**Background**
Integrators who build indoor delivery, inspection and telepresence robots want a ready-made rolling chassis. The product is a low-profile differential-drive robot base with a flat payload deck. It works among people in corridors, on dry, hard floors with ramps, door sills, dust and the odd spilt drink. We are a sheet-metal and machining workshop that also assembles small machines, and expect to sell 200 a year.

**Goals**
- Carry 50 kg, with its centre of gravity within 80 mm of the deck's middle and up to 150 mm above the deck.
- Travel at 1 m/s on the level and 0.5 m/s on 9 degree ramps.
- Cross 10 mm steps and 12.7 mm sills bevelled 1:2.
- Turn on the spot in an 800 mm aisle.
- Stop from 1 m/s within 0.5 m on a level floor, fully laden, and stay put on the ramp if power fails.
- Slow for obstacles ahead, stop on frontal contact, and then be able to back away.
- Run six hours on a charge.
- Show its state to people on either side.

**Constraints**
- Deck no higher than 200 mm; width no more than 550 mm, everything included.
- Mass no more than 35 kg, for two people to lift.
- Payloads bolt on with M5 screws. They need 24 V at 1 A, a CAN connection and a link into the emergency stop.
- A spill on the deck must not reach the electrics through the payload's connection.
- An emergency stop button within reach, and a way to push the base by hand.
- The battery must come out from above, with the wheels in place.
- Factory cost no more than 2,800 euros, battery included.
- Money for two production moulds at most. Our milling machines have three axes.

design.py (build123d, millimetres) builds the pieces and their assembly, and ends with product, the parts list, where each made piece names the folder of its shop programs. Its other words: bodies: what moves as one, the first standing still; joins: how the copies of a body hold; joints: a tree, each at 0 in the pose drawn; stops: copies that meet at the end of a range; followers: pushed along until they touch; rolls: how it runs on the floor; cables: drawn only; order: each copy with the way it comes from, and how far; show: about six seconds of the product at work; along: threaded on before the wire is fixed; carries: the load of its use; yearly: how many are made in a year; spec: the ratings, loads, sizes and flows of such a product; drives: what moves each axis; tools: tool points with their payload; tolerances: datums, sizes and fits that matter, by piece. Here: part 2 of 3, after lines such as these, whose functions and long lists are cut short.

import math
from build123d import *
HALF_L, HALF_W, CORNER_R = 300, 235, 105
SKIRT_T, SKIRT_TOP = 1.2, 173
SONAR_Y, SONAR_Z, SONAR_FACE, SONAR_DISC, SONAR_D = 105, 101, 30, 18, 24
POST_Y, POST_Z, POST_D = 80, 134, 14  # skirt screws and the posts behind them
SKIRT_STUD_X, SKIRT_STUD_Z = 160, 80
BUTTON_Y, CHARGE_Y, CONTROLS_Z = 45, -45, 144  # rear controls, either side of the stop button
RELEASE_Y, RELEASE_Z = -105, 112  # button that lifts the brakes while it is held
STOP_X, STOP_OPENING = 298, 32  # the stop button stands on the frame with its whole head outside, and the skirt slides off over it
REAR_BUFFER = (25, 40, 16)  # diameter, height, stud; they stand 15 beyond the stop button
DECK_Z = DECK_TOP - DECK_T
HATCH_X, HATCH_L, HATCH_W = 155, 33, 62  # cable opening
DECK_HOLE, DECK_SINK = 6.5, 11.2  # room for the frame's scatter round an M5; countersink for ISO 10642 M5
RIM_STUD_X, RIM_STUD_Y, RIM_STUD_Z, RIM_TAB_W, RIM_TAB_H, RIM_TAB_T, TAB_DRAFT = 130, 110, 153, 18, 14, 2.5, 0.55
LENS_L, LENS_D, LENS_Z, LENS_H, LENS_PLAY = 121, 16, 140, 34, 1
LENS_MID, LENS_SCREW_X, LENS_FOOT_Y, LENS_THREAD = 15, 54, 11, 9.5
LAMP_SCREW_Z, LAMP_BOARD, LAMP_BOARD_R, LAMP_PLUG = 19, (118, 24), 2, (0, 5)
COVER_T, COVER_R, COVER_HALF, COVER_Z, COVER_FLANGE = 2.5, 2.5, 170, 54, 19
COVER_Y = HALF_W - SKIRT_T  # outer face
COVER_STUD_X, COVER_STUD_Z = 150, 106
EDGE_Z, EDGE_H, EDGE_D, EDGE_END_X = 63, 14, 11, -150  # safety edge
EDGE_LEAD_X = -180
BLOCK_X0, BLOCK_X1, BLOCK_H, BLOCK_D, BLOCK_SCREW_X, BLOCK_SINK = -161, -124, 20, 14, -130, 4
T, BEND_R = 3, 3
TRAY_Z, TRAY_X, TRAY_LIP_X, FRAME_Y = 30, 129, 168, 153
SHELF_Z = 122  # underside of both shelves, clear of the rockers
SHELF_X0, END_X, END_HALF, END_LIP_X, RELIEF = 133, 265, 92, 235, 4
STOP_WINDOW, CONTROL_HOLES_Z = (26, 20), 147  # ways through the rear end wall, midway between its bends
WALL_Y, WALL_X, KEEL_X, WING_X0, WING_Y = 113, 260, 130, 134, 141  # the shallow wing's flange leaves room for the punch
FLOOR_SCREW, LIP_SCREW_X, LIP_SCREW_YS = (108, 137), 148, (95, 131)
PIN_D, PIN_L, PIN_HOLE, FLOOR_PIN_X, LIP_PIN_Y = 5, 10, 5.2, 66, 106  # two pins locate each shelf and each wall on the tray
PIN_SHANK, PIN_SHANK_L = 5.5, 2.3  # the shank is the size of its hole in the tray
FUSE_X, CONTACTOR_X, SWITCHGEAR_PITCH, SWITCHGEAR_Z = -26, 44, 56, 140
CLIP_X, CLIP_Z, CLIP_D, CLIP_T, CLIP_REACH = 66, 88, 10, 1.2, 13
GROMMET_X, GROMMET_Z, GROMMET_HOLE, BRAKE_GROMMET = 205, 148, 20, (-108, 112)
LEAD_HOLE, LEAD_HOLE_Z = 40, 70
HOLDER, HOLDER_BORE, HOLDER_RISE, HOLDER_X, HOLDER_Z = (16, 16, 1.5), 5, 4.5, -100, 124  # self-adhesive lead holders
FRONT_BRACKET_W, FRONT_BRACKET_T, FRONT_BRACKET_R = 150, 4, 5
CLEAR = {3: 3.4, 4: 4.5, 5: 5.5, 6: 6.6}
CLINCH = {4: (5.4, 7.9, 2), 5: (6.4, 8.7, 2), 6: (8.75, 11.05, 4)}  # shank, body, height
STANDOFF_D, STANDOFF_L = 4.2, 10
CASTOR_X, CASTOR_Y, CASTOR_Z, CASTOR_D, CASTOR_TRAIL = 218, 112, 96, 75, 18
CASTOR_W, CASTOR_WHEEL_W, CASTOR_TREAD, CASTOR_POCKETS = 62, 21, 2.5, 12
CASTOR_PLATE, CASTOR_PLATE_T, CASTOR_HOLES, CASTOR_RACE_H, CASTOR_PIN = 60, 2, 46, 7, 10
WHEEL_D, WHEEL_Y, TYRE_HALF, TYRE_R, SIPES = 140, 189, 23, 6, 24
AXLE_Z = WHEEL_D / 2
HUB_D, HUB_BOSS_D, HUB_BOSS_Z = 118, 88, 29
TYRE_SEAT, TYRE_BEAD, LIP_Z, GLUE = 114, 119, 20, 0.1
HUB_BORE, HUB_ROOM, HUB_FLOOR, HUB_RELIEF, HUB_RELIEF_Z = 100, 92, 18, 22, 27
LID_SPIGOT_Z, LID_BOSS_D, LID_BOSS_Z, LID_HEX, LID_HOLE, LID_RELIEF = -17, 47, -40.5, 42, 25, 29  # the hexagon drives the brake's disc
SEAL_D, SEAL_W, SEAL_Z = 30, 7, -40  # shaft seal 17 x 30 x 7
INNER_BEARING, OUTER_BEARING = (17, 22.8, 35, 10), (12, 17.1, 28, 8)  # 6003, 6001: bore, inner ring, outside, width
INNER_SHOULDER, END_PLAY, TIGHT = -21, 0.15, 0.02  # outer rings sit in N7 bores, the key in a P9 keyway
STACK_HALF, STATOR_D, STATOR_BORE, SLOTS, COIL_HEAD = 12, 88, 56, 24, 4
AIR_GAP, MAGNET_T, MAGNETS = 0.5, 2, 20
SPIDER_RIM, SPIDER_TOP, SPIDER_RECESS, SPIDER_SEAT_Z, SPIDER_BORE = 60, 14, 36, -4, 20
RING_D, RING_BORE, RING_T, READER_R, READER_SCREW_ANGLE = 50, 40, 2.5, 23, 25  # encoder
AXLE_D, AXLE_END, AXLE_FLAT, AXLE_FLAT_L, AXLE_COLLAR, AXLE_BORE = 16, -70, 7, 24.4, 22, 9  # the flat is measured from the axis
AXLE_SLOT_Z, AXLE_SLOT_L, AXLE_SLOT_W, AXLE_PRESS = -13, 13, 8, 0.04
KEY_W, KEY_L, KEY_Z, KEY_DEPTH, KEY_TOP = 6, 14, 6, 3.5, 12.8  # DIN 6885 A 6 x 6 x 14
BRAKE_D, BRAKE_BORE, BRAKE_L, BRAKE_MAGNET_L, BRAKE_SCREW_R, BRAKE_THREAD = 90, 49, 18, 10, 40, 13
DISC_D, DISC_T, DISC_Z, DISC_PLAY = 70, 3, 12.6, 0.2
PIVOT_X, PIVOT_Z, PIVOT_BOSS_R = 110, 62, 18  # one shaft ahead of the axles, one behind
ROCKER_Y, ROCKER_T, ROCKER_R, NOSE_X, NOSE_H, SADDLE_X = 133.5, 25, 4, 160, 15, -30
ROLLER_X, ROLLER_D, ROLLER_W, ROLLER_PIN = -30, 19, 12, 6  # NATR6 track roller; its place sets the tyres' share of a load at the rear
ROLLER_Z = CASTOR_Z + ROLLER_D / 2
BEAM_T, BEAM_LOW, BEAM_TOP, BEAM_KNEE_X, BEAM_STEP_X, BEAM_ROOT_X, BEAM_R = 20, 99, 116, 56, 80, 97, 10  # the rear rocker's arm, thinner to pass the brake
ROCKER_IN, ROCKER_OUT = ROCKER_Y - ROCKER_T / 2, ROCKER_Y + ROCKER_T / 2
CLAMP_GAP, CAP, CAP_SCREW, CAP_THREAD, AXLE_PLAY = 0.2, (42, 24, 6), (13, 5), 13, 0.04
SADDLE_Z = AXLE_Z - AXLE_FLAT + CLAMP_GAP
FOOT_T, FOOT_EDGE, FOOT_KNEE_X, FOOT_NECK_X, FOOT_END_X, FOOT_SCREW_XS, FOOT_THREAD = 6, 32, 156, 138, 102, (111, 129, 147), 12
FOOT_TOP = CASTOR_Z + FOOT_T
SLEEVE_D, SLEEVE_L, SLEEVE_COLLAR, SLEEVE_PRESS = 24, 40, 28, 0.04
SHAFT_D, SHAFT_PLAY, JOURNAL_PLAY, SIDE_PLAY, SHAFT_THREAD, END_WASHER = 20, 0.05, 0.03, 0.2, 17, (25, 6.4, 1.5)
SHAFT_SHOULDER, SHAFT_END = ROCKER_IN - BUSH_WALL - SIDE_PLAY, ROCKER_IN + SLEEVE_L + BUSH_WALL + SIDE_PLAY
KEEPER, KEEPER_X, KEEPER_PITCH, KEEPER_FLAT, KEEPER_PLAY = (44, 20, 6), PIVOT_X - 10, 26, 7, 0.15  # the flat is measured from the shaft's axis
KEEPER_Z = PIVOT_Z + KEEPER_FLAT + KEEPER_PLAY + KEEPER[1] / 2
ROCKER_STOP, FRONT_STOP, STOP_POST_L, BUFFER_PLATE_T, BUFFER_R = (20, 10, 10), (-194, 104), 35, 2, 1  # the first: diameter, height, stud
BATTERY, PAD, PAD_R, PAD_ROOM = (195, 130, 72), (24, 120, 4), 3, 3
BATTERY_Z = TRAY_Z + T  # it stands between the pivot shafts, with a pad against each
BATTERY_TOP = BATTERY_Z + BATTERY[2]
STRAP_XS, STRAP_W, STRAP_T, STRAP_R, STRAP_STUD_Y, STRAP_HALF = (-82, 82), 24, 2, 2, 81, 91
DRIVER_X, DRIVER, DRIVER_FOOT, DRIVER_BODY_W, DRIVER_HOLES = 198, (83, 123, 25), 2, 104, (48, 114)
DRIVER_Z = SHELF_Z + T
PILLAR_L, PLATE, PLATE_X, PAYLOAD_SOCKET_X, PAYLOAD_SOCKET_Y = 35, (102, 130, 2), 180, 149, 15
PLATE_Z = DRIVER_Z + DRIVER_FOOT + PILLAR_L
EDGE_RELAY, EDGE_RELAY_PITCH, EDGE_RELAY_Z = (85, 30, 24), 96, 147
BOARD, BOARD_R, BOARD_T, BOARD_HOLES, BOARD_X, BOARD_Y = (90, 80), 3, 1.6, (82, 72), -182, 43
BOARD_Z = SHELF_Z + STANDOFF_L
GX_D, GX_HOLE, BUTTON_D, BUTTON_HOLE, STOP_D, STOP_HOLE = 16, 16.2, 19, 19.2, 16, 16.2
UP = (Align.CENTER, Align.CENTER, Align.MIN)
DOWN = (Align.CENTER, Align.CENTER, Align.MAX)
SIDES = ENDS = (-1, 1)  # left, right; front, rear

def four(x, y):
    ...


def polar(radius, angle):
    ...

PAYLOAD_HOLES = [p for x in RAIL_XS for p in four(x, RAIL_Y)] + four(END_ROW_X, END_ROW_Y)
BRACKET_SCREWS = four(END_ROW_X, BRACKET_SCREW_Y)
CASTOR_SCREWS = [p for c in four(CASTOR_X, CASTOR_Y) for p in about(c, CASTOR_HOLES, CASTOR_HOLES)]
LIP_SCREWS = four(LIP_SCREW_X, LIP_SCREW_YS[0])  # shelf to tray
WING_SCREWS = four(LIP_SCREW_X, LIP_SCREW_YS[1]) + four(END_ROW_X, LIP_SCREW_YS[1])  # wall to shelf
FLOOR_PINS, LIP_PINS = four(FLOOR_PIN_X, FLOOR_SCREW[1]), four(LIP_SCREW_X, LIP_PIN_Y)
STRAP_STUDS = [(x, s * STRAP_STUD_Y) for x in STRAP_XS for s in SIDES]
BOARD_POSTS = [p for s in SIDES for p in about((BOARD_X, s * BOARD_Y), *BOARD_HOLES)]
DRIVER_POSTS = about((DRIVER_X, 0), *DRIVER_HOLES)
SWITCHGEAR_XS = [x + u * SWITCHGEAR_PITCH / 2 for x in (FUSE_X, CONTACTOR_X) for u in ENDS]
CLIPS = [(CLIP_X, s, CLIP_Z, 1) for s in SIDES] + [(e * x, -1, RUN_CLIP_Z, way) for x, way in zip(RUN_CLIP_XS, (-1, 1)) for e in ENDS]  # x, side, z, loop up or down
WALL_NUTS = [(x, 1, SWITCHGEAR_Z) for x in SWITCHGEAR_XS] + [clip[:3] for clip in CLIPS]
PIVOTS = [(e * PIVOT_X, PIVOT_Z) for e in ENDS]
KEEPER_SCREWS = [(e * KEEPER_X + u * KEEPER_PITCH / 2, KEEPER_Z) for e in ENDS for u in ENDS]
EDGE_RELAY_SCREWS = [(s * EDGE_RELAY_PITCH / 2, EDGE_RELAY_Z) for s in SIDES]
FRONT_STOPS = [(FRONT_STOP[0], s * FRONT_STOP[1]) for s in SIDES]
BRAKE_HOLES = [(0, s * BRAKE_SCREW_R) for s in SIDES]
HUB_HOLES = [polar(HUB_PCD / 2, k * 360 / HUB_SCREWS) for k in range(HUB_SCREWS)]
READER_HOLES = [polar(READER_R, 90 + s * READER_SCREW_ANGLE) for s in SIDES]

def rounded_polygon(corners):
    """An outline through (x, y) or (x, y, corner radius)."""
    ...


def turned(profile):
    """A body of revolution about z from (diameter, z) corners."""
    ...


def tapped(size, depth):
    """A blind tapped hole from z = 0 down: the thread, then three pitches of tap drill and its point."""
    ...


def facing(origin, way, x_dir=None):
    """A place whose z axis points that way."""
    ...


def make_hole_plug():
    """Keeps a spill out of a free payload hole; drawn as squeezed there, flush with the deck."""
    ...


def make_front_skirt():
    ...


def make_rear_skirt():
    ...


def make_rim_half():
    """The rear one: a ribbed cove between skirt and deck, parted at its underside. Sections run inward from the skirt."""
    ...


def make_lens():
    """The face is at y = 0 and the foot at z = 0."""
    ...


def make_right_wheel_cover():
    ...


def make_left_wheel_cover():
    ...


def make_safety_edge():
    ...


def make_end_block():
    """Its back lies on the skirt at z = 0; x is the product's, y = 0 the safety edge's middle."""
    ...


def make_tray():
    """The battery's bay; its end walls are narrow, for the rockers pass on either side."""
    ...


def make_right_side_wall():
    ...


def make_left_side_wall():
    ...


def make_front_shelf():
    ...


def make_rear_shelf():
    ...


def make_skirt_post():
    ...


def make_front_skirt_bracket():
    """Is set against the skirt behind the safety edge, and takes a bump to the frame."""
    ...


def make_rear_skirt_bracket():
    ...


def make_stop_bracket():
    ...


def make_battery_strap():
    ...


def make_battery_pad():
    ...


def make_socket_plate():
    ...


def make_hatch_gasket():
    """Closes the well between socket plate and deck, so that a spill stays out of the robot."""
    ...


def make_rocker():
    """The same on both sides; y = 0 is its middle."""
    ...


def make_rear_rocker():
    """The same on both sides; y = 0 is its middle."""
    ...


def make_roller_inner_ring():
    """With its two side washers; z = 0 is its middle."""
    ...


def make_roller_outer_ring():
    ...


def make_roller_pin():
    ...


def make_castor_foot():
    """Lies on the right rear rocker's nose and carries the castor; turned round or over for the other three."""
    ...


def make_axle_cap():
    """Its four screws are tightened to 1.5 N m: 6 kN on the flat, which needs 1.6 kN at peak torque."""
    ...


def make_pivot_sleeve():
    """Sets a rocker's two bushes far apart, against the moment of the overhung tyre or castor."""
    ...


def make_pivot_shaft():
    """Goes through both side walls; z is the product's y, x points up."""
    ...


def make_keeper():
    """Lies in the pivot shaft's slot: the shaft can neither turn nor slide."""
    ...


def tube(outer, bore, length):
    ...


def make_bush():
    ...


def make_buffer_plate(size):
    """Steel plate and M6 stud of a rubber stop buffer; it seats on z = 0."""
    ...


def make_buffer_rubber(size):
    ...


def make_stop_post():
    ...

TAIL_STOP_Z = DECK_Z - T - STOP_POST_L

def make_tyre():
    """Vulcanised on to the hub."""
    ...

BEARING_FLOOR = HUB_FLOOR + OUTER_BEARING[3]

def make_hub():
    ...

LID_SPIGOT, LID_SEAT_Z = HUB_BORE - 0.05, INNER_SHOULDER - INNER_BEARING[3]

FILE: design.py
LID_FACE = [(LID_HEX - 1, LID_BOSS_Z), (LID_BOSS_D, LID_BOSS_Z + 3), (LID_BOSS_D, -TYRE_HALF), (HUB_D - 1, -TYRE_HALF), (HUB_D, 0.5 - TYRE_HALF)]
LID_OUTSIDE = [(LID_SPIGOT - 1, LID_SPIGOT_Z), (LID_SPIGOT, LID_SPIGOT_Z - 0.5), (LID_SPIGOT, -LIP_Z), (HUB_D, -LIP_Z)]
LID_INSIDE = [(HUB_ROOM, LID_SPIGOT_Z), (HUB_ROOM, -LIP_Z), (RING_D + GLUE, -LIP_Z), (RING_D + GLUE, INNER_SHOULDER), (INNER_BEARING[2] + 1, INNER_SHOULDER),
              (INNER_BEARING[2] - TIGHT, INNER_SHOULDER - 0.5), (INNER_BEARING[2] - TIGHT, LID_SEAT_Z), (LID_RELIEF, LID_SEAT_Z), (LID_RELIEF, LID_SEAT_Z - 0.5), (LID_HOLE, LID_SEAT_Z - 0.5)]
SEAL_SEAT = [(SEAL_D + 0.6, LID_BOSS_Z), (SEAL_D, LID_BOSS_Z + 0.9), (SEAL_D, SEAL_Z + SEAL_W), (LID_HOLE, SEAL_Z + SEAL_W)]
LID_HEX_L = -TYRE_HALF - LID_BOSS_Z - 0.5


def make_hub_cover():
    """Inboard lid of the hub, with the seats of the seal, the 6003 bearing and the encoder ring; it goes on with flange sealant"""
    with BuildPart() as lid:
        add(turned([*SEAL_SEAT[::-1], *LID_FACE, *LID_OUTSIDE[::-1], *LID_INSIDE]))
        with BuildSketch(Plane.XY.offset(LID_BOSS_Z)):
            Circle(LID_BOSS_D)
            RegularPolygon(LID_HEX / 2, 6, major_radius=False, mode=Mode.SUBTRACT)
        extrude(amount=LID_HEX_L, mode=Mode.SUBTRACT)
        with Locations(*HUB_HOLES):
            Hole(CLEAR[3] / 2, 2 * TYRE_HALF)
    return lid.part


def make_shaft_seal():
    """Its air side is at z = 0"""
    d = INNER_BEARING[0]
    return turned([(SEAL_D - 1, 0), (SEAL_D, 0.7), (SEAL_D, SEAL_W - 0.7), (SEAL_D - 1, SEAL_W), (SEAL_D - 3.5, SEAL_W), (SEAL_D - 3.5, 2), (d + 4.5, 2),
                   (d + 5.5, SEAL_W - 1), (d + 3, SEAL_W - 0.5), (d, 5), (d + 3, 2), (d + 3, 0)])


def make_brake_body():
    """Magnet, springs, armature and end plate; z = 0 lies on the rocker"""
    with BuildPart() as brake:
        add(tube(BRAKE_D, BRAKE_BORE, BRAKE_L))
        with Locations((0, 0, DISC_Z - DISC_PLAY / 2)):
            Cylinder(DISC_D / 2 + 0.5, DISC_T + DISC_PLAY, align=UP, mode=Mode.SUBTRACT)
        with BuildSketch(Plane.XY.offset(BRAKE_MAGNET_L)):
            with Locations(*[(0, s * BRAKE_D / 2) for s in SIDES]):
                SlotCenterToCenter(BRAKE_D - 2 * BRAKE_SCREW_R, 8, rotation=90)  # room for the screws' heads
        extrude(amount=BRAKE_L, mode=Mode.SUBTRACT)
        with Locations(*BRAKE_HOLES):
            Hole(CLEAR[4] / 2, BRAKE_L)
    return brake.part


def make_brake_disc():
    with BuildPart() as disc:
        with BuildSketch(Plane.XY.offset(DISC_Z)):
            Circle(DISC_D / 2)
            RegularPolygon((LID_HEX + DISC_PLAY) / 2, 6, major_radius=False, mode=Mode.SUBTRACT)
        extrude(amount=DISC_T)
    return disc.part


AXLE_TIP, AXLE_SEAT, OUTER_SHOULDER = BEARING_FLOOR, SPIDER_BORE + AXLE_PRESS, HUB_FLOOR - END_PLAY
AXLE_SHANK = AXLE_D - AXLE_PLAY
AXLE_INBOARD = [(AXLE_SHANK - 1, AXLE_END), (AXLE_SHANK, AXLE_END + 0.5), (AXLE_SHANK, SEAL_Z), (INNER_BEARING[0], SEAL_Z + 1),
                (INNER_BEARING[0], INNER_SHOULDER), (AXLE_COLLAR, INNER_SHOULDER)]
AXLE_OUTBOARD = [(OUTER_BEARING[0] - 1, AXLE_TIP), (OUTER_BEARING[0], AXLE_TIP - 0.5), (OUTER_BEARING[0], OUTER_SHOULDER), (AXLE_D, OUTER_SHOULDER), (AXLE_D, SPIDER_TOP + 2),
                 (AXLE_SEAT - 1, SPIDER_TOP + 2), (AXLE_SEAT, SPIDER_TOP + 1), (AXLE_SEAT, SPIDER_SEAT_Z), (AXLE_COLLAR, SPIDER_SEAT_Z)]
AXLE_BORE_END = AXLE_SLOT_Z + 2


def make_axle():
    """Stands still; hollow for the leads, which leave by the cross slot"""
    point = AXLE_BORE / 2 / math.tan(math.radians(70))
    with BuildPart() as axle:
        add(turned([(AXLE_BORE, AXLE_END), *AXLE_INBOARD, *AXLE_OUTBOARD[::-1], (0, AXLE_TIP), (0, AXLE_BORE_END + point), (AXLE_BORE, AXLE_BORE_END)]))
        with Locations((-AXLE_FLAT - AXLE_D / 2, 0, ROCKER_Y - WHEEL_Y)):
            Box(AXLE_D, AXLE_D, AXLE_FLAT_L, mode=Mode.SUBTRACT)  # the cap lies in this flat: it takes torque and thrust
        with BuildSketch(Plane.YZ):
            with Locations((0, AXLE_SLOT_Z)):
                SlotOverall(AXLE_SLOT_L, AXLE_SLOT_W, rotation=90)
        extrude(amount=AXLE_COLLAR, both=True, mode=Mode.SUBTRACT)
        with BuildSketch(Plane.YZ.offset(SPIDER_BORE / 2 - KEY_DEPTH)):
            with Locations((0, KEY_Z)):
                SlotOverall(KEY_L, KEY_W - TIGHT, rotation=90)
        extrude(amount=KEY_W, mode=Mode.SUBTRACT)
    return axle.part


LEAD_Z, LEAD_BEND = -13.6, 3.2  # where the leads cross to the axle; a bend's radius in diameters
AXLE_LEADS = [(2.4, 0.6, -2.4), (2.4, 2.6, 0), (2.4, 0.6, 2.4), (2.8, -2, 0)]  # three phases and the sensor cable: diameter, place in the bore


def make_lead_potting():
    """Fills the axle's bore and slot: it seals that way into the motor and keeps the leads off the steel"""
    with BuildPart() as potting:
        with BuildSketch(Plane.YZ):
            with Locations((0, AXLE_SLOT_Z)):
                SlotOverall(AXLE_SLOT_L - GLUE, AXLE_SLOT_W - GLUE, rotation=90)
        extrude(amount=AXLE_COLLAR, both=True)
        Cylinder(AXLE_COLLAR / 2, -AXLE_END, align=DOWN, mode=Mode.INTERSECT)
        with Locations((0, 0, AXLE_END)):
            Cylinder((AXLE_BORE - GLUE) / 2, AXLE_BORE_END - AXLE_END, align=UP)
        for d, x, y in AXLE_LEADS:
            with BuildLine() as way:
                FilletPolyline((x, y, AXLE_END - 1), (x, y, LEAD_Z), (math.copysign(AXLE_COLLAR, x), y, LEAD_Z), radius=LEAD_BEND * d)
            with BuildSketch(Plane((x, y, AXLE_END - 1))):
                Circle((d + GLUE) / 2)
            sweep(path=way.wire(), mode=Mode.SUBTRACT)
    return potting.part


SPIDER_D = STATOR_BORE - 0.05
SPIDER_OUTSIDE = [(SPIDER_D - 1, -STACK_HALF), (SPIDER_D, 0.5 - STACK_HALF), (SPIDER_D, STACK_HALF), (SPIDER_RIM, STACK_HALF)]
SPIDER_INSIDE = [(SPIDER_RECESS + 1, -STACK_HALF), (SPIDER_RECESS, 0.5 - STACK_HALF), (SPIDER_RECESS, SPIDER_SEAT_Z), (SPIDER_BORE + 0.6, SPIDER_SEAT_Z),
                 (SPIDER_BORE, SPIDER_SEAT_Z + 0.3), (SPIDER_BORE, SPIDER_TOP)]
READER_THREAD = 5


def make_stator_carrier():
    """Keyed to the axle"""
    with BuildPart() as spider:
        add(turned([*SPIDER_OUTSIDE, (SPIDER_RIM, SPIDER_TOP), *SPIDER_INSIDE[::-1]]))
        Box(KEY_TOP, KEY_W, 4 * SPIDER_TOP, align=(Align.MIN, Align.CENTER, Align.CENTER), mode=Mode.SUBTRACT)
        with Locations(*[facing((x, y, -STACK_HALF), (0, 0, -1)) for x, y in READER_HOLES]):
            add(tapped(3, READER_THREAD), mode=Mode.SUBTRACT)
    return spider.part


TOOTH_W, YOKE_R, TIP_R, COIL_R, COIL_GAP = 5, 31, 42, (32, 41.5), 0.9


def make_stator_stack():
    with BuildPart() as stack:
        with BuildSketch():
            Circle(STATOR_D / 2)
            Circle(TIP_R, mode=Mode.SUBTRACT)
            with PolarLocations(TIP_R + 1, SLOTS, start_angle=180 / SLOTS):
                Rectangle(4, 2, mode=Mode.SUBTRACT)
            with PolarLocations((YOKE_R + TIP_R) / 2, SLOTS):
                Rectangle(TIP_R - YOKE_R + 2, TOOTH_W)
            Circle(YOKE_R)
            Circle(STATOR_BORE / 2, mode=Mode.SUBTRACT)
        extrude(amount=STACK_HALF, both=True)
    return stack.part


def make_stator_winding():
    with BuildPart(mode=Mode.PRIVATE) as coil:
        for r in COIL_R:  # it widens with the slot
            with BuildSketch(Plane.YZ.offset(r)):
                RectangleRounded(2 * r * math.tan(math.pi / SLOTS) - COIL_GAP, 2 * (STACK_HALF + COIL_HEAD), 3.5)
        loft()
        Box(STATOR_D, TOOTH_W, 2 * STACK_HALF, mode=Mode.SUBTRACT)
    with BuildPart() as winding:
        with PolarLocations(0, SLOTS):
            add(coil.part)
        with Locations((0, 0, -STACK_HALF - 3)):
            add(tube(2 * COIL_R[0] + 2, 2 * COIL_R[0] - 3, 2.5))  # the wires from coil to coil
    return winding.part


def make_hall_board():
    with BuildPart() as board:
        with BuildSketch(Plane.XY.offset(-STACK_HALF - COIL_HEAD)):
            Circle(TIP_R)
            Circle(COIL_R[0], mode=Mode.SUBTRACT)
            Polygon((0, 0), polar(STATOR_D, 135), polar(STATOR_D, 225), align=None, mode=Mode.INTERSECT)
        extrude(amount=-1.6)
    return board.part


def make_magnet_ring():
    inner = STATOR_D / 2 + AIR_GAP
    with BuildPart() as ring:
        with BuildSketch():
            Circle(inner + MAGNET_T)
            Circle(inner, mode=Mode.SUBTRACT)
            with PolarLocations(inner + 1, MAGNETS):
                Rectangle(2 * MAGNET_T, 1.5, mode=Mode.SUBTRACT)
        extrude(amount=STACK_HALF, both=True)
        with Locations((0, 0, -STACK_HALF)):
            add(tube(HUB_BORE - GLUE, 2 * (inner + MAGNET_T) - 0.2, 2 * STACK_HALF))  # steel flux ring
    return ring.part


def make_encoder_ring():
    return tube(RING_D, RING_BORE, RING_T)


READER_EAR = 2


def make_encoder_head():
    x, y = READER_HOLES[0]
    with BuildPart() as head:
        with BuildSketch(Plane.XY.offset(-STACK_HALF)):
            with Locations((0, y)):
                SlotCenterToCenter(2 * x, 7)
            with Locations(*READER_HOLES):
                Circle(CLEAR[3] / 2, mode=Mode.SUBTRACT)
        extrude(amount=-READER_EAR)
        with Locations((0, READER_R - 1, -STACK_HALF)):
            Box(11, 8, -STACK_HALF - INNER_SHOULDER - RING_T - 0.8, align=DOWN)
    return head.part


def make_key():
    with BuildPart() as key:
        with BuildSketch():
            SlotOverall(KEY_L, KEY_W)
        extrude(amount=KEY_W)
    return key.part


def make_inner_ring(size):
    with BuildPart() as ring:
        add(tube(size[1], size[0], size[3]))
        chamfer(ring.edges().filter_by(GeomType.CIRCLE).group_by(SortBy.RADIUS)[0], 0.3)
    return ring.part


def make_outer_ring(size):
    with BuildPart() as ring:
        add(tube(size[2], size[1] + 0.4, size[3]))
        chamfer(ring.edges().filter_by(GeomType.CIRCLE).group_by(SortBy.RADIUS)[-1], 0.3)
    return ring.part


# ================================================================ castor: z = 0 is the top of its plate, the wheels trail to +x
CASTOR_AXLE = (CASTOR_TRAIL, 0, CASTOR_D / 2 - CASTOR_Z)
CASTOR_NECK, CASTOR_GAP = CASTOR_PLATE_T + CASTOR_RACE_H, CASTOR_W - 2 * CASTOR_WHEEL_W


def make_castor_plate():
    with BuildPart() as plate:
        with BuildSketch():
            RectangleRounded(CASTOR_PLATE, CASTOR_PLATE, 4)
            with GridLocations(CASTOR_HOLES, CASTOR_HOLES, 2, 2):
                Circle(3, mode=Mode.SUBTRACT)
        extrude(amount=-CASTOR_PLATE_T)
        Cylinder(0.36 * CASTOR_PLATE, CASTOR_NECK, align=DOWN)  # ball race
        Cylinder(CASTOR_PIN / 2, CASTOR_NECK + 30, align=DOWN)
    return plate.part


def make_castor_body():
    x, _, z = CASTOR_AXLE
    with BuildPart() as body:
        with BuildSketch(Plane.XZ):
            with Locations((x, z)):
                Circle(0.3 * CASTOR_D)
            Polygon((0, -CASTOR_NECK - 4), (0, z), (x + 20, z + 8), (12, -CASTOR_NECK - 4), align=None)
        extrude(amount=CASTOR_GAP / 2 - 0.2, both=True)
        with Locations((0, 0, -CASTOR_NECK - 0.1)):
            Cylinder(CASTOR_GAP / 2 - 0.5, 36, align=DOWN)
            Cylinder(0.3 * CASTOR_PLATE, 5, align=DOWN)
        with Locations(Location(CASTOR_AXLE, (90, 0, 0))):
            Cylinder(3, CASTOR_W - 8)  # steel axle
        Cylinder(CASTOR_PIN / 2 + 0.1, CASTOR_NECK + 30.2, align=DOWN, mode=Mode.SUBTRACT)
    return body.part


def tread_key():
    """The rib that the tread is moulded over"""
    return turned([(CASTOR_D - 2 * CASTOR_TREAD + u, CASTOR_WHEEL_W / 2 + v) for u, v in ((-2, -3), (2.4, -3), (2.4, 3), (-2, 3))])


def make_castor_wheel():
    """About z, its outer face at z = CASTOR_WHEEL_W."""
    r = CASTOR_D / 2 - CASTOR_TREAD
    with BuildPart() as wheel:
        Cylinder(r, CASTOR_WHEEL_W, align=UP)
        add(tread_key())
        with BuildSketch(Plane.XY.offset(CASTOR_WHEEL_W)):
            with PolarLocations(r - 9, CASTOR_POCKETS):
                add(rounded_polygon([(-4, -4.2, 2), (4, -6, 2.5), (4, 6, 2.5), (-4, 4.2, 2)]))
        extrude(amount=-14, mode=Mode.SUBTRACT)
        with Locations((0, 0, CASTOR_WHEEL_W - 1)):
            add(tube(38, 34, 1), mode=Mode.SUBTRACT)  # seam of the hub cap
        Cylinder(3.1, CASTOR_WHEEL_W - 3.8, align=UP, mode=Mode.SUBTRACT)
    return wheel.part


def make_castor_tread():
    with BuildPart() as tread:
        add(tube(CASTOR_D, CASTOR_D - 2 * CASTOR_TREAD, CASTOR_WHEEL_W))
        fillet(tread.edges().filter_by(GeomType.CIRCLE).group_by(SortBy.RADIUS)[-1], 2)
        add(tread_key(), mode=Mode.SUBTRACT)
    return tread.part


# ================================================================ boards and bought electrics
def make_board():
    """Blank of the power board and of the control board."""
    with BuildPart() as board:
        with BuildSketch():
            RectangleRounded(*BOARD, BOARD_R)
            with GridLocations(*BOARD_HOLES, 2, 2):
                Circle(1.6, mode=Mode.SUBTRACT)
        extrude(amount=BOARD_T)
    return board.part


def make_power_board():
    return make_board()


def make_control_board():
    return make_board()


LAMP_HOLES = [(e * LENS_SCREW_X, LAMP_SCREW_Z - LENS_MID) for e in ENDS]


def make_lamp_board():
    with BuildPart() as board:
        with BuildSketch():
            RectangleRounded(*LAMP_BOARD, LAMP_BOARD_R)
            with Locations(*LAMP_HOLES):
                Circle(1.6, mode=Mode.SUBTRACT)
        extrude(amount=BOARD_T)
    return board.part


BATTERY_PLUG, BATTERY_PLUG_SIZE = (15, 25), (24, 44, 16)


def make_battery():
    with BuildPart() as battery:
        Box(*BATTERY, align=UP)
        fillet(battery.edges(), 4)
        with Locations((*BATTERY_PLUG, BATTERY[2])):
            Box(*BATTERY_PLUG_SIZE, align=UP)  # keyed connector
    return battery.part


DRIVER_PLUG_Y, DRIVER_PLUG_Z, DRIVER_PLUG, STO_PLUG = 39, 13, 12, 7


def make_motor_driver():
    with BuildPart() as driver:
        with BuildSketch():
            RectangleRounded(*DRIVER[:2], 3)
            with GridLocations(*DRIVER_HOLES, 2, 2):
                Circle(CLEAR[4] / 2, mode=Mode.SUBTRACT)
        extrude(amount=DRIVER_FOOT)
        Box(DRIVER[0], DRIVER_BODY_W, DRIVER[2], align=UP)
        with Locations((0, 0, DRIVER[2])):
            with GridLocations(8, 0, 8, 1):
                Box(4, DRIVER_BODY_W, 3, align=DOWN, mode=Mode.SUBTRACT)  # cooling ribs
        with Locations(*[(0, s * DRIVER_BODY_W / 2, DRIVER_PLUG_Z) for s in SIDES]):
            Box(36, DRIVER_PLUG, DRIVER_PLUG)  # motor and encoder plugs
        with Locations(*[(-DRIVER[0] / 2, s * DRIVER_PLUG_Y, DRIVER_PLUG_Z) for s in SIDES]):
            Box(DRIVER_PLUG, 24, DRIVER_PLUG)  # bus and standby plugs on the left, motor supply on the right
        with Locations((DRIVER[0] / 2, 0, CONTROLS_Z - DRIVER_Z)):
            Box(STO_PLUG, 2 * STO_PLUG, STO_PLUG)  # safe-torque-off plug
    return driver.part


SWITCHGEAR_FOOT, SWITCHGEAR_L, TERMINAL_PITCH, TERMINAL_D, TERMINAL_H, CONTACTOR_H, FUSE_H = 3, 44, 22, 12, 8, 32, 20


def switchgear(width, height):
    """A housing on a two-hole foot with two stud terminals on top."""
    with BuildPart(mode=Mode.PRIVATE) as unit:
        with BuildSketch():
            RectangleRounded(SWITCHGEAR_PITCH + 12, 16, 4)
            with GridLocations(SWITCHGEAR_PITCH, 0, 2, 1):
                Circle(CLEAR[4] / 2, mode=Mode.SUBTRACT)
        extrude(amount=SWITCHGEAR_FOOT)
        with BuildSketch():
            RectangleRounded(SWITCHGEAR_L, width, 4)
        extrude(amount=height)
        with Locations((0, 0, height)):
            with GridLocations(TERMINAL_PITCH, 0, 2, 1):
                Cylinder(TERMINAL_D / 2, TERMINAL_H, align=UP)  # ring terminals under rubber boots
    return unit.part


def make_contactor():
    return switchgear(38, CONTACTOR_H)


def make_fuse_holder():
    return switchgear(24, FUSE_H)


def make_edge_relay():
    with BuildPart() as relay:
        with BuildSketch():
            RectangleRounded(EDGE_RELAY_PITCH + 12, 16, 4)
            with GridLocations(EDGE_RELAY_PITCH, 0, 2, 1):
                Circle(CLEAR[4] / 2, mode=Mode.SUBTRACT)
        extrude(amount=SWITCHGEAR_FOOT)
        with BuildSketch():
            RectangleRounded(*EDGE_RELAY[:2], 2)
        extrude(amount=EDGE_RELAY[2])
    return relay.part


SONAR_L = 20


def make_sonar():
    with BuildPart() as sonar:
        Cylinder(SONAR_FACE / 2, 2, align=UP)
        fillet(sonar.edges().sort_by(Axis.Z)[-1], 1.2)
        with Locations((0, 0, 1.6)):
            add(tube(SONAR_DISC + 1.2, SONAR_DISC, 0.4), mode=Mode.SUBTRACT)  # seam round the diaphragm
        Cylinder(SONAR_D / 2, SONAR_L, align=DOWN)  # M24 x 1
    return sonar.part


def make_panel_nut(thread, flats, height):
    with BuildPart() as nut:
        with BuildSketch():
            RegularPolygon(flats / 2, 6, major_radius=False)
            Circle(thread / 2, mode=Mode.SUBTRACT)
        extrude(amount=height)
    return nut.part


STOP_COLLAR, STOP_COLLAR_H, STOP_HEAD, STOP_HEAD_H, STOP_RISE, STOP_STEM, STOP_TRAVEL = 20, 5, 30, 14, 27, 13, 4
STOP_NECK, STOP_NUT_H, STOP_DEPTH, STOP_BLOCK, STOP_TAG = 9.5, 4, 28, (8.8, 17.8), (2.8, 0.5, 6)
BUTTON_DEPTH, BUTTON_TRAVEL = 30, 2.5


def make_stop_body():
    bore = STOP_STEM + 0.3
    return turned([(0, -STOP_NECK), (STOP_D, -STOP_NECK), (STOP_D, 0), (STOP_COLLAR, 0), (STOP_COLLAR, STOP_COLLAR_H - 1), (STOP_COLLAR - 2, STOP_COLLAR_H),
                   (bore, STOP_COLLAR_H), (bore, 0), (0, 0)])


def make_stop_head():
    with BuildPart() as head:
        with Locations((0, 0, STOP_RISE)):
            Cylinder(STOP_HEAD / 2, STOP_HEAD_H, align=DOWN)
            fillet(head.edges().sort_by(Axis.Z)[-1], STOP_HEAD_H / 2)
            fillet(head.edges().sort_by(Axis.Z)[0], 1.5)
            Cylinder(STOP_STEM / 2, STOP_RISE - STOP_TRAVEL, align=DOWN)
    return head.part


def make_stop_contacts():
    with BuildPart() as contacts:
        with Locations((0, 0, -STOP_NECK)):
            Box(STOP_COLLAR, STOP_COLLAR, 6, align=DOWN)
            with GridLocations(STOP_BLOCK[0], 0, 2, 1):
                Box(STOP_BLOCK[0] - 0.3, STOP_BLOCK[1], STOP_DEPTH - STOP_NECK, align=DOWN)
        with Locations((0, 0, -STOP_DEPTH)):
            with GridLocations(STOP_BLOCK[0], STOP_BLOCK[0], 2, 2):
                Box(*STOP_TAG, align=DOWN)  # solder tags
    return contacts.part


def make_button_body():
    return turned([(0, -BUTTON_DEPTH), (BUTTON_D - 2, -BUTTON_DEPTH), (BUTTON_D - 2, -16), (BUTTON_D, -16), (BUTTON_D, 0), (22, 0), (22, 1.2), (20.4, 2),
                   (14.7, 2), (14.7, -3), (0, -3)])


def make_button_cap():
    with BuildPart() as cap:
        with Locations((0, 0, BUTTON_TRAVEL - 3)):
            Cylinder(7.25, 2.8, align=UP)
    return cap.part


GX_BACK = 10


def make_socket(pins):
    """GX16 panel socket: its flange lies behind the panel at z = 0."""
    with BuildPart() as socket:
        add(turned([(0, -GX_BACK), (11, -GX_BACK), (11, -7.5), (GX_D, -7.5), (GX_D, -2.5), (19, -2.5), (19, 0), (GX_D, 0), (GX_D, 11.5), (13.2, 11.5), (13.2, 1), (0, 1)]))
        with PolarLocations(3.8, pins):
            Cylinder(0.75, 9.5, align=UP)
        with Locations((0, 6.6, 1)):
            Box(2.2, 1.2, 11, align=UP, mode=Mode.SUBTRACT)  # key slot
    return socket.part


PUSH_PULL_BACK = 16


def make_payload_socket(contacts):
    """Push-pull socket for a 16 hole, its flange on the panel at z = 0: the plug is worked by its sleeve, above the deck."""
    with BuildPart() as socket:
        add(turned([(0, -PUSH_PULL_BACK), (11, -PUSH_PULL_BACK), (11, -10), (GX_D, -10), (GX_D, 0), (20, 0), (20, 2), (GX_D, 2), (GX_D, 5), (12, 5), (12, -5), (9, -5), (9, 1), (0, 1)]))
        with Locations((0, 0, 1)):
            with PolarLocations(2.7, contacts):
                Hole(0.65, 6)  # the live contacts lie inside the insert
        with Locations((0, 6, -5)):
            Box(2, 1.6, 11, align=UP, mode=Mode.SUBTRACT)  # key slot
    return socket.part


def make_clip():
    """Nylon P-clip: the screw is at the origin, the loop lies toward +x."""
    with BuildPart() as clip:
        with BuildSketch(Plane.XZ):
            with Locations((CLIP_REACH, CLIP_D / 2 + CLIP_T)):
                Circle(CLIP_D / 2 + CLIP_T)
            with Locations((-5, 0)):
                Rectangle(CLIP_REACH + 5, 2 * CLIP_T, align=(Align.MIN, Align.MIN))
            with Locations((CLIP_REACH, CLIP_D / 2 + CLIP_T + 0.01)):
                Circle(CLIP_D / 2, mode=Mode.SUBTRACT)
        extrude(amount=5, both=True)
        Hole(2.2, 2 * CLIP_T)
    return clip.part


def make_lead_holder():
    """Its loop runs along x."""
    with BuildPart() as holder:
        Box(*HOLDER, align=UP)
        with BuildSketch(Plane.YZ):
            with Locations((0, HOLDER_RISE)):
                Circle(HOLDER_BORE / 2 + 1)
                Circle(HOLDER_BORE / 2, mode=Mode.SUBTRACT)
        extrude(amount=4, both=True)
    return holder.part


def make_grommet(hole, bore, flange):
    return turned([(bore, 2), (flange, 2), (flange, 0), (hole, 0), (hole, -T), (flange, -T), (flange, -T - 2), (bore, -T - 2)])


# ================================================================ fasteners
HEADS = {"button": {3: (5.7, 1.65), 4: (7.6, 2.2), 5: (9.5, 2.75), 6: (10.5, 3.3)}, "cap": {4: (7, 4), 5: (8.5, 5)}}
KEYS = {"button": {3: 2, 4: 2.5, 5: 3, 6: 4}, "cap": {4: 3, 5: 4}}
FLANGE_NUTS = {4: (7, 5.7, 10), 5: (8, 7.1, 11.8)}  # with nylon insert, as DIN 6926: flats, height, flange


def make_screw(kind, d, length):
    head, height = HEADS[kind][d]
    with BuildPart() as screw:
        with BuildSketch(Plane.XZ):
            with BuildLine():
                Polyline((0.25 * head, height), (0, height), (0, -length), (0.38 * d, -length), (d / 2, 0.12 * d - length), (d / 2, 0), (head / 2, 0), (head / 2, 0.15 * height))
                if kind == "button":
                    SagittaArc((head / 2, 0.15 * height), (0.25 * head, height), -0.13 * height)
                else:
                    Polyline((head / 2, 0.15 * height), (head / 2, 0.9 * height), (0.45 * head, height), (0.25 * head, height))
            make_face()
        revolve(axis=Axis.Z)
        with BuildSketch(Plane.XY.offset(height)):
            RegularPolygon(KEYS[kind][d] / 2, 6, major_radius=False)
        extrude(amount=-0.6 * height, mode=Mode.SUBTRACT)
    return screw.part


def make_deck_screw():
    with BuildPart() as screw:
        add(turned([(0, 0), (DECK_SINK, 0), (5, (5 - DECK_SINK) / 2), (5, -11.5), (4, -12), (0, -12)]))
        with BuildSketch():
            RegularPolygon(KEYS["button"][5] / 2, 6, major_radius=False)
        extrude(amount=-2.2, mode=Mode.SUBTRACT)
    return screw.part


def make_flange_nut(d):
    flats, height, flange = FLANGE_NUTS[d]
    with BuildPart() as nut:
        add(make_panel_nut(d, flats, d))
        add(tube(flange, d, d / 5))
        add(tube(flats - 0.2, d, height))  # collar round the insert
    return nut.part


def make_clinch_nut(d):
    shank, body, height = CLINCH[d]
    return turned([(d, -0.9), (shank, -0.9), (shank, 0), (body, 0), (body, height), (d, height)])


def make_standoff():
    return tube(STANDOFF_D, 3, STANDOFF_L)


def make_flush_stud(d, length):
    return turned([(0, 0), (d, 0), (d, length - 0.12 * d), (0.76 * d, length), (0, length)])


def make_locating_pin():
    """Self-clinching: its head is pressed in flush and the sheet flows into the groove under it; both are left out"""
    return turned([(0, 0), (PIN_SHANK, 0), (PIN_SHANK, PIN_SHANK_L), (PIN_D, PIN_SHANK_L), (PIN_D, PIN_L - 2), (PIN_D - 1.5, PIN_L), (0, PIN_L)])


def make_weld_stud(d, length):
    return turned([(0, 0), (d + 1.5, 0), (d + 1.5, 1), (d, 1), (d, length), (0, length)])


def make_pillar():
    with BuildPart() as pillar:
        with BuildSketch():
            RegularPolygon(3.5, 6, major_radius=False)
        extrude(amount=PILLAR_L)
        Cylinder(2, 8, align=DOWN)
        with Locations((0, 0, PILLAR_L)):
            Hole(2, 10)
    return pillar.part


# ================================================================ where the copies stand
Z_UP, Z_DOWN = (0, 0, 1), (0, 0, -1)
HALF_TURNS = [Rot(0, 0, 180), Location()]  # left, right
WHEELS = [facing((0, s * WHEEL_Y, AXLE_Z), (0, s, 0), (0, 0, 1)) for s in SIDES]

BRAKES = [wheel * Pos(0, 0, ROCKER_OUT - WHEEL_Y) for wheel in WHEELS]
SLEEVES = [facing((x, y, PIVOT_Z), (0, y, 0)) for x, y in four(PIVOT_X, ROCKER_IN)]
SHAFT_ENDS = [facing((x, y, PIVOT_Z), (0, y, 0)) for x, y in four(PIVOT_X, SHAFT_END)]
ROLLERS = [facing((ROLLER_X, s * ROCKER_Y, ROLLER_Z), (0, s, 0)) for s in SIDES]
FEET = [Location((0, 0, CASTOR_Z), (0, 0, 180)), Location((0, 0, FOOT_TOP), (180, 0, 0)), Location((0, 0, FOOT_TOP), (0, 180, 0)), Pos(0, 0, CASTOR_Z)]
ROCKER_STOPS = [facing(at, Z_DOWN) for s in SIDES for at in ((0, s * ROCKER_Y, TAIL_STOP_Z), (FRONT_STOP[0], s * FRONT_STOP[1], SHELF_Z))]
CASTORS = [Location((x, y, CASTOR_Z), (0, 0, 180 * (x < 0))) for x, y in four(CASTOR_X, CASTOR_Y)]
CASTOR_WHEELS = [c * facing((CASTOR_TRAIL, s * CASTOR_GAP / 2, CASTOR_AXLE[2]), (0, s, 0)) for c in CASTORS for s in SIDES]
LENSES = [Location((0, s * HALF_W, LENS_Z), (0, 0, 180 * (s > 0))) for s in SIDES]
LAMPS = [lens * facing((0, LENS_D + BOARD_T, LENS_MID), (0, -1, 0)) for lens in LENSES]
RIM_STUDS = [p for e in ENDS for s in SIDES for p in (((e * RIM_STUD_X, s * COVER_Y, RIM_STUD_Z), (0, -s, 0)), ((e * (HALF_L - SKIRT_T), s * RIM_STUD_Y, RIM_STUD_Z), (-e, 0, 0)))]
LEG_STUDS = [((e * SKIRT_STUD_X, s * COVER_Y, SKIRT_STUD_Z), (0, -s, 0)) for e in ENDS for s in SIDES]
COVER_STUDS = [((e * COVER_STUD_X, s * COVER_Y, COVER_STUD_Z), (0, -s, 0)) for s in SIDES for e in ENDS]
POSTS = [(e, s * POST_Y) for e in ENDS for s in SIDES]
REAR_BUFFERS = [facing((HALF_L, s * POST_Y, POST_Z), (1, 0, 0)) for s in SIDES]
FRAME_SCREWS = ([(x, y, TRAY_Z, TRAY_Z + 2 * T) for x, y in four(*FLOOR_SCREW)] + [(x, y, SHELF_Z - T, SHELF_Z + T) for x, y in LIP_SCREWS]
                + [(x, y, SHELF_Z, SHELF_Z + 2 * T) for x, y in WING_SCREWS])  # x, y, z of the head, z of the nut
PINS = [(x, y, TRAY_Z) for x, y in FLOOR_PINS] + [(x, y, SHELF_Z - T) for x, y in LIP_PINS]
STOP, BUTTON, RELEASE = (facing(at, (1, 0, 0)) for at in ((STOP_X, 0, CONTROLS_Z), (HALF_L, BUTTON_Y, CONTROLS_Z), (HALF_L, RELEASE_Y, RELEASE_Z)))
CHARGE = facing((HALF_L - SKIRT_T, CHARGE_Y, CONTROLS_Z), (1, 0, 0))
SONARS = [facing((-HALF_L, s * SONAR_Y, SONAR_Z), (-1, 0, 0)) for s in SIDES]
PAYLOAD_SOCKETS = [Pos(PAYLOAD_SOCKET_X, s * PAYLOAD_SOCKET_Y, PLATE_Z + PLATE[2]) for s in SIDES]
HOLDERS = [facing((HOLDER_X, s * (COVER_Y - COVER_T), HOLDER_Z), (0, -s, 0)) for s in SIDES] + [facing((EDGE_LEAD_X, -COVER_Y, HOLDER_Z), (0, 1, 0), Z_UP)]
BEHIND_SKIRT = Pos(0, 0, -SKIRT_T) * Rot(180, 0, 0)

if __name__ == "__main__":
    skirt_post, strap, pad = make_skirt_post(), make_battery_strap(), make_battery_pad()
    rim, lens, lamp_board, end_block = make_rim_half(), make_lens(), make_lamp_board(), make_end_block()
    rocker, foot, cap, sleeve, bush, stop_post = make_rocker(), make_castor_foot(), make_axle_cap(), make_pivot_sleeve(), make_bush(), make_stop_post()
    rear_rocker, pivot_shaft, keeper = make_rear_rocker(), make_pivot_shaft(), make_keeper()
    roller_inner, roller_outer, roller_pin = make_roller_inner_ring(), make_roller_outer_ring(), make_roller_pin()
    stop_plate, stop_rubber, rear_plate, rear_rubber = (make(size) for size in (ROCKER_STOP, REAR_BUFFER) for make in (make_buffer_plate, make_buffer_rubber))
    brake_body, brake_disc, seal = make_brake_body(), make_brake_disc(), make_shaft_seal()
    button_body, button_cap, button_nut = make_button_body(), make_button_cap(), make_panel_nut(BUTTON_D, 22, 3)
    tyre, hub, hub_cover, axle, stator_carrier, key = make_tyre(), make_hub(), make_hub_cover(), make_axle(), make_stator_carrier(), make_key()
    stack, winding, hall_board, magnet_ring = make_stator_stack(), make_stator_winding(), make_hall_board(), make_magnet_ring()
    encoder_ring, encoder_head, potting = make_encoder_ring(), make_encoder_head(), make_lead_potting()
    big_inner, big_outer, small_inner, small_outer = (make(size) for size in (INNER_BEARING, OUTER_BEARING) for make in (make_inner_ring, make_outer_ring))
    castor_plate, castor_body, castor_wheel, castor_tread = make_castor_plate(), make_castor_body(), make_castor_wheel(), make_castor_tread()
    sonar, sonar_nut, socket_nut, clip = make_sonar(), make_panel_nut(SONAR_D, 28, 4), make_panel_nut(GX_D, 18, 2), make_clip()
    grommet, lead_grommet, lead_holder = make_grommet(GROMMET_HOLE, 14, 23), make_grommet(LEAD_HOLE, 32, 44), make_lead_holder()
    m3x6, m3x10, m4x10, m5x12, castor_screw, m6x16 = (make_screw("button", *size) for size in ((3, 6), (3, 10), (4, 10), (5, 12), (5, 16), (6, 16)))
    m4x16, m4x20, m5x16, deck_screw = make_screw("cap", 4, 16), make_screw("cap", 4, 20), make_screw("cap", 5, 16), make_deck_screw()
    nut_m4, nut_m5, end_washer, hole_plug = make_flange_nut(4), make_flange_nut(5), tube(*END_WASHER), make_hole_plug()
    clinch_m4, clinch_m5, clinch_m6, standoff, pillar = make_clinch_nut(4), make_clinch_nut(5), make_clinch_nut(6), make_standoff(), make_pillar()
    cover_stud, strap_stud, stop_stud, pin, skirt_stud = make_flush_stud(4, 12), make_flush_stud(5, 15), make_flush_stud(6, 15), make_locating_pin(), make_weld_stud(4, 10)

    assembly = Compound(children=[
        Location() * make_tray(),  # Tray-1
        Location() * make_front_shelf(),  # Front shelf-1
        Location() * make_rear_shelf(),  # Rear shelf-1
        Location() * make_left_side_wall(),  # Left side wall-1
        Location() * make_right_side_wall(),  # Right side wall-1
        *[Pos(*at) * pin for at in PINS],  # Locating pin
        *[facing((x, y, z), Z_DOWN) * m5x12 for x, y, z, _ in FRAME_SCREWS],  # Frame screw
        *[Pos(x, y, z) * clinch_m5 for x, y, _, z in FRAME_SCREWS],  # Frame clinch nut
        *[facing((x, y, DECK_Z - T), Z_DOWN) * clinch_m5 for x, y in PAYLOAD_HOLES],  # Payload clinch nut
        *[facing((x, s * (WALL_Y + T), z), (0, s, 0)) * clinch_m4 for x, s, z in WALL_NUTS],  # Wall clinch nut
        *[facing((e * END_X, y, POST_Z), (e, 0, 0)) * skirt_post for e, y in POSTS],  # Skirt post
        *[facing((e * (END_X - T), y, POST_Z), (-e, 0, 0)) * m6x16 for e, y in POSTS],  # Post screw
        Location((0, 0, SHELF_Z), 180) * make_front_skirt_bracket(),  # Front skirt bracket-1
        Pos(0, 0, SHELF_Z - T) * make_rear_skirt_bracket(),  # Rear skirt bracket-1
        Pos(0, 0, SHELF_Z) * make_stop_bracket(),  # Stop bracket-1
        *[Pos(x, y, SHELF_Z + T) * clinch_m5 for x, y in BRACKET_SCREWS],  # Bracket clinch nut
        *[facing((x, y, SHELF_Z - (FRONT_BRACKET_T if x < 0 else 2 * T)), Z_DOWN) * m5x12 for x, y in BRACKET_SCREWS],  # Bracket screw
        *[facing((x, s * WALL_Y, z), (0, -s, 0)) * grommet for s in SIDES for x, z in ((-GROMMET_X, GROMMET_Z), BRAKE_GROMMET)],  # Grommet
        *[facing((END_X - T, y, CONTROL_HOLES_Z), (-1, 0, 0)) * grommet for y in (CHARGE_Y, BUTTON_Y)],  # Grommet
        *[facing((0, s * WALL_Y, LEAD_HOLE_Z), (0, -s, 0)) * lead_grommet for s in SIDES],  # Motor lead grommet

        *[place * castor_plate for place in CASTORS],  # Castor plate
        *[place * castor_body for place in CASTORS],  # Castor body
        *[place * castor_wheel for place in CASTOR_WHEELS],  # Castor wheel
        *[place * castor_tread for place in CASTOR_WHEELS],  # Castor tread
        *[Pos(x, y, FOOT_TOP) * castor_screw for x, y in CASTOR_SCREWS],  # Castor screw
        *[facing((x, y, CASTOR_Z - CASTOR_PLATE_T), Z_DOWN) * nut_m5 for x, y in CASTOR_SCREWS],  # Castor nut

        *[facing((x, 0, z), (0, 1, 0), Z_UP) * pivot_shaft for x, z in PIVOTS],  # Pivot shaft
        *[facing((e * KEEPER_X, -WALL_Y, KEEPER_Z), (0, 1, 0)) * keeper for e in ENDS],  # Keeper
        *[facing((x, KEEPER[2] - WALL_Y, z), (0, 1, 0)) * m5x12 for x, z in KEEPER_SCREWS],  # Keeper screw
        *[facing((x, -WALL_Y - T, z), (0, -1, 0)) * clinch_m5 for x, z in KEEPER_SCREWS],  # Keeper clinch nut
        *[Pos(0, s * ROCKER_Y, 0) * rocker for s in SIDES],  # Rocker
        *[Pos(0, s * ROCKER_Y, 0) * rear_rocker for s in SIDES],  # Rear rocker
        *[place * Pos(0, 0, -BEAM_T / 2) * roller_pin for place in ROLLERS],  # Roller pin
        *[place * roller_inner for place in ROLLERS],  # Track roller inner ring
        *[place * roller_outer for place in ROLLERS],  # Track roller outer ring
        *[place * sleeve for place in SLEEVES],  # Pivot sleeve
        *[place * facing((0, 0, z), way) * bush for place in SLEEVES for z, way in ((0, Z_DOWN), (SLEEVE_L, Z_UP))],  # Pivot bush
        *[place * end_washer for place in SHAFT_ENDS],  # Pivot washer
        *[place * Pos(0, 0, END_WASHER[2]) * m6x16 for place in SHAFT_ENDS],  # Pivot screw
        *[place * foot for place in FEET],  # Castor foot
        *[Pos(e * x, y, FOOT_TOP) * m6x16 for e, y in four(1, ROCKER_Y) for x in FOOT_SCREW_XS],  # Foot screw
        *[Pos(0, s * ROCKER_Y, SADDLE_Z - CLAMP_GAP - CAP[2]) * cap for s in SIDES],  # Axle cap
        *[facing((x, s * ROCKER_Y + y, SADDLE_Z - CLAMP_GAP - CAP[2]), Z_DOWN) * m5x16 for s in SIDES for x, y in four(*CAP_SCREW)],  # Cap screw
        *[place * stop_plate for place in ROCKER_STOPS],  # Rocker stop plate
        *[place * stop_rubber for place in ROCKER_STOPS],  # Rocker stop rubber
        *[Pos(0, s * ROCKER_Y, TAIL_STOP_Z) * stop_post for s in SIDES],  # Stop post
        *[facing((0, s * ROCKER_Y, DECK_Z), Z_DOWN) * stop_stud for s in SIDES],  # Stop stud
        *[Pos(x, y, SHELF_Z + T) * clinch_m6 for x, y in FRONT_STOPS],  # Stop clinch nut
        *[place * brake_body for place in BRAKES],  # Brake body
        *[place * brake_disc for place in BRAKES],  # Brake disc
        *[place * Pos(x, y, BRAKE_MAGNET_L) * m4x20 for place in BRAKES for x, y in BRAKE_HOLES],  # Brake screw

        *[place * axle for place in WHEELS],  # Axle
        *[place * facing((SPIDER_BORE / 2 - KEY_DEPTH, 0, KEY_Z), (1, 0, 0), (0, 0, 1)) * key for place in WHEELS],  # Key
        *[place * stator_carrier for place in WHEELS],  # Stator carrier
        *[place * stack for place in WHEELS],  # Motor stator
        *[place * winding for place in WHEELS],  # Stator winding
        *[place * hall_board for place in WHEELS],  # Hall board
        *[place * encoder_head for place in WHEELS],  # Encoder head
        *[place * facing((x, y, -STACK_HALF - READER_EAR), Z_DOWN) * m3x6 for place in WHEELS for x, y in READER_HOLES],  # Encoder screw
        *[place * potting for place in WHEELS],  # Lead potting
        *[place * Pos(0, 0, LID_SEAT_Z) * big_inner for place in WHEELS],  # Inboard bearing inner ring
        *[place * Pos(0, 0, LID_SEAT_Z) * big_outer for place in WHEELS],  # Inboard bearing outer ring
        *[place * Pos(0, 0, HUB_FLOOR) * small_inner for place in WHEELS],  # Outboard bearing inner ring
        *[place * Pos(0, 0, HUB_FLOOR) * small_outer for place in WHEELS],  # Outboard bearing outer ring
        *[place * hub for place in WHEELS],  # Hub
        *[place * magnet_ring for place in WHEELS],  # Motor rotor
        *[place * tyre for place in WHEELS],  # Tyre
        *[place * hub_cover for place in WHEELS],  # Hub cover
        *[place * Pos(0, 0, SEAL_Z) * seal for place in WHEELS],  # Shaft seal
        *[place * Pos(0, 0, INNER_SHOULDER) * encoder_ring for place in WHEELS],  # Encoder ring
        *[place * facing((x, y, -TYRE_HALF), Z_DOWN) * m3x10 for place in WHEELS for x, y in HUB_HOLES],  # Hub screw

        Pos(0, 0, BATTERY_Z) * make_battery(),  # Battery-1
        *[Pos(x, 0, 0) * strap for x in STRAP_XS],  # Battery strap
        *[facing((x, 0, BATTERY_TOP + PAD_ROOM), Z_DOWN) * pad for x in STRAP_XS],  # Battery pad
        *[facing((e * BATTERY[0] / 2, 0, PIVOT_Z), (e, 0, 0), Z_UP) * pad for e in ENDS],  # Battery pad
        *[Pos(x, y, TRAY_Z) * strap_stud for x, y in STRAP_STUDS],  # Strap stud
        *[Pos(x, y, BATTERY_Z + STRAP_T) * nut_m5 for x, y in STRAP_STUDS],  # Strap nut
        facing((FUSE_X, WALL_Y, SWITCHGEAR_Z), (0, -1, 0)) * make_fuse_holder(),  # Main fuse-1
        facing((CONTACTOR_X, WALL_Y, SWITCHGEAR_Z), (0, -1, 0)) * make_contactor(),  # Contactor-1
        facing((T - END_X, 0, EDGE_RELAY_Z), (1, 0, 0)) * make_edge_relay(),  # Safety edge relay-1
        *[facing((T + SWITCHGEAR_FOOT - END_X, y, z), (1, 0, 0)) * m4x10 for y, z in EDGE_RELAY_SCREWS],  # Relay screw
        *[facing((-END_X, y, z), (-1, 0, 0)) * clinch_m4 for y, z in EDGE_RELAY_SCREWS],  # Relay clinch nut
        *[facing((x, WALL_Y - SWITCHGEAR_FOOT, SWITCHGEAR_Z), (0, -1, 0)) * m4x10 for x in SWITCHGEAR_XS],  # Switchgear screw
        *[facing((x, s * WALL_Y, z), (0, -s, 0), (0, 0, way)) * clip for x, s, z, way in CLIPS],  # Cable clip
        *[facing((x, s * (WALL_Y - 2 * CLIP_T), z), (0, -s, 0)) * m4x10 for x, s, z, _ in CLIPS],  # Clip screw
        Pos(DRIVER_X, 0, DRIVER_Z) * make_motor_driver(),  # Motor driver-1
        *[facing((x, y, SHELF_Z), Z_DOWN) * clinch_m4 for x, y in DRIVER_POSTS],  # Driver clinch nut
        *[Pos(x, y, DRIVER_Z + DRIVER_FOOT) * pillar for x, y in DRIVER_POSTS],  # Hexagon standoff
        Location() * make_socket_plate(),  # Socket plate-1
        *[Pos(x, y, PLATE_Z + PLATE[2]) * m4x10 for x, y in DRIVER_POSTS],  # Plate screw
        Pos(HATCH_X, 0, PLATE_Z + PLATE[2]) * make_hatch_gasket(),  # Hatch gasket-1
        PAYLOAD_SOCKETS[0] * make_payload_socket(4),  # Payload data socket-1
        PAYLOAD_SOCKETS[1] * make_payload_socket(5),  # Payload power socket-1
        CHARGE * make_socket(4),  # Charging socket-1
        *[place * facing((0, 0, -PLATE[2]), Z_DOWN) * socket_nut for place in PAYLOAD_SOCKETS],  # Socket nut
        *[place * Pos(0, 0, SKIRT_T) * socket_nut for place in [CHARGE]],  # Socket nut
        *[Pos(x, y, SHELF_Z) * standoff for x, y in BOARD_POSTS],  # Board standoff
        Pos(BOARD_X, -BOARD_Y, BOARD_Z) * make_control_board(),  # Control board-1
        Pos(BOARD_X, BOARD_Y, BOARD_Z) * make_power_board(),  # Power board-1
        *[Pos(x, y, BOARD_Z + BOARD_T) * m3x6 for x, y in BOARD_POSTS],  # Board screw

        Location() * make_left_wheel_cover(),  # Left wheel cover-1
        Location() * make_right_wheel_cover(),  # Right wheel cover-1
        *[facing(at, way) * cover_stud for at, way in COVER_STUDS],  # Cover stud
        *[facing(at, way) * Pos(0, 0, COVER_T + T) * nut_m4 for at, way in COVER_STUDS],  # Cover nut
        *[facing((BLOCK_SCREW_X, s * (COVER_Y - COVER_T), EDGE_Z), (0, -s, 0)) * clinch_m4 for s in SIDES],  # Cover clinch nut
        *[place * lens for place in LENSES],  # Side lens
        *[place * facing((e * LENS_SCREW_X, LENS_FOOT_Y, -COVER_T), Z_DOWN) * m3x10 for place in LENSES for e in ENDS],  # Lens screw
        *[place * lamp_board for place in LAMPS],  # Lamp board
        *[place * facing((x, y, 0), Z_DOWN) * m3x10 for place in LAMPS for x, y in LAMP_HOLES],  # Lamp screw
        *[place * lead_holder for place in HOLDERS],  # Lead holder

        Location() * make_front_skirt(),  # Front skirt-1
        Location() * make_rear_skirt(),  # Rear skirt-1
        *[facing((-HALF_L, s * POST_Y, POST_Z), (-1, 0, 0)) * m6x16 for s in SIDES],  # Skirt screw
        *[place * rear_plate for place in REAR_BUFFERS],  # Rear buffer plate
        *[place * rear_rubber for place in REAR_BUFFERS],  # Rear buffer rubber
        *[facing(at, way) * skirt_stud for at, way in RIM_STUDS + LEG_STUDS],  # Skirt stud
        *[facing(at, way) * Pos(0, 0, RIM_TAB_T - 0.05) * nut_m4 for at, way in RIM_STUDS],  # Rim nut
        *[facing(at, way) * Pos(0, 0, COVER_T) * nut_m4 for at, way in LEG_STUDS],  # Skirt nut
        *[turn * rim for turn in HALF_TURNS],  # Rim half
        *[place * sonar for place in SONARS],  # Ultrasonic sensor
        *[place * BEHIND_SKIRT * sonar_nut for place in SONARS],  # Sensor nut
        Location() * make_safety_edge(),  # Safety edge-1
        *[facing((0, s * HALF_W, EDGE_Z), (0, s, 0)) * end_block for s in SIDES],  # Bumper end block
        *[facing((BLOCK_SCREW_X, s * (HALF_W + BLOCK_D - BLOCK_SINK), EDGE_Z), (0, s, 0)) * m4x16 for s in SIDES],  # Block screw
        STOP * make_stop_body(),  # Emergency stop body-1
        STOP * make_stop_head(),  # Emergency stop head-1
        STOP * facing((0, 0, -T), Z_DOWN) * make_panel_nut(STOP_D, 18, STOP_NUT_H),  # Emergency stop nut-1
        STOP * make_stop_contacts(),  # Emergency stop contacts-1
        BUTTON * button_body,  # Power button body-1
        BUTTON * button_cap,  # Power button cap-1
        BUTTON * BEHIND_SKIRT * button_nut,  # Power button nut-1
        RELEASE * button_body,  # Release button body-1
        RELEASE * button_cap,  # Release button cap-1
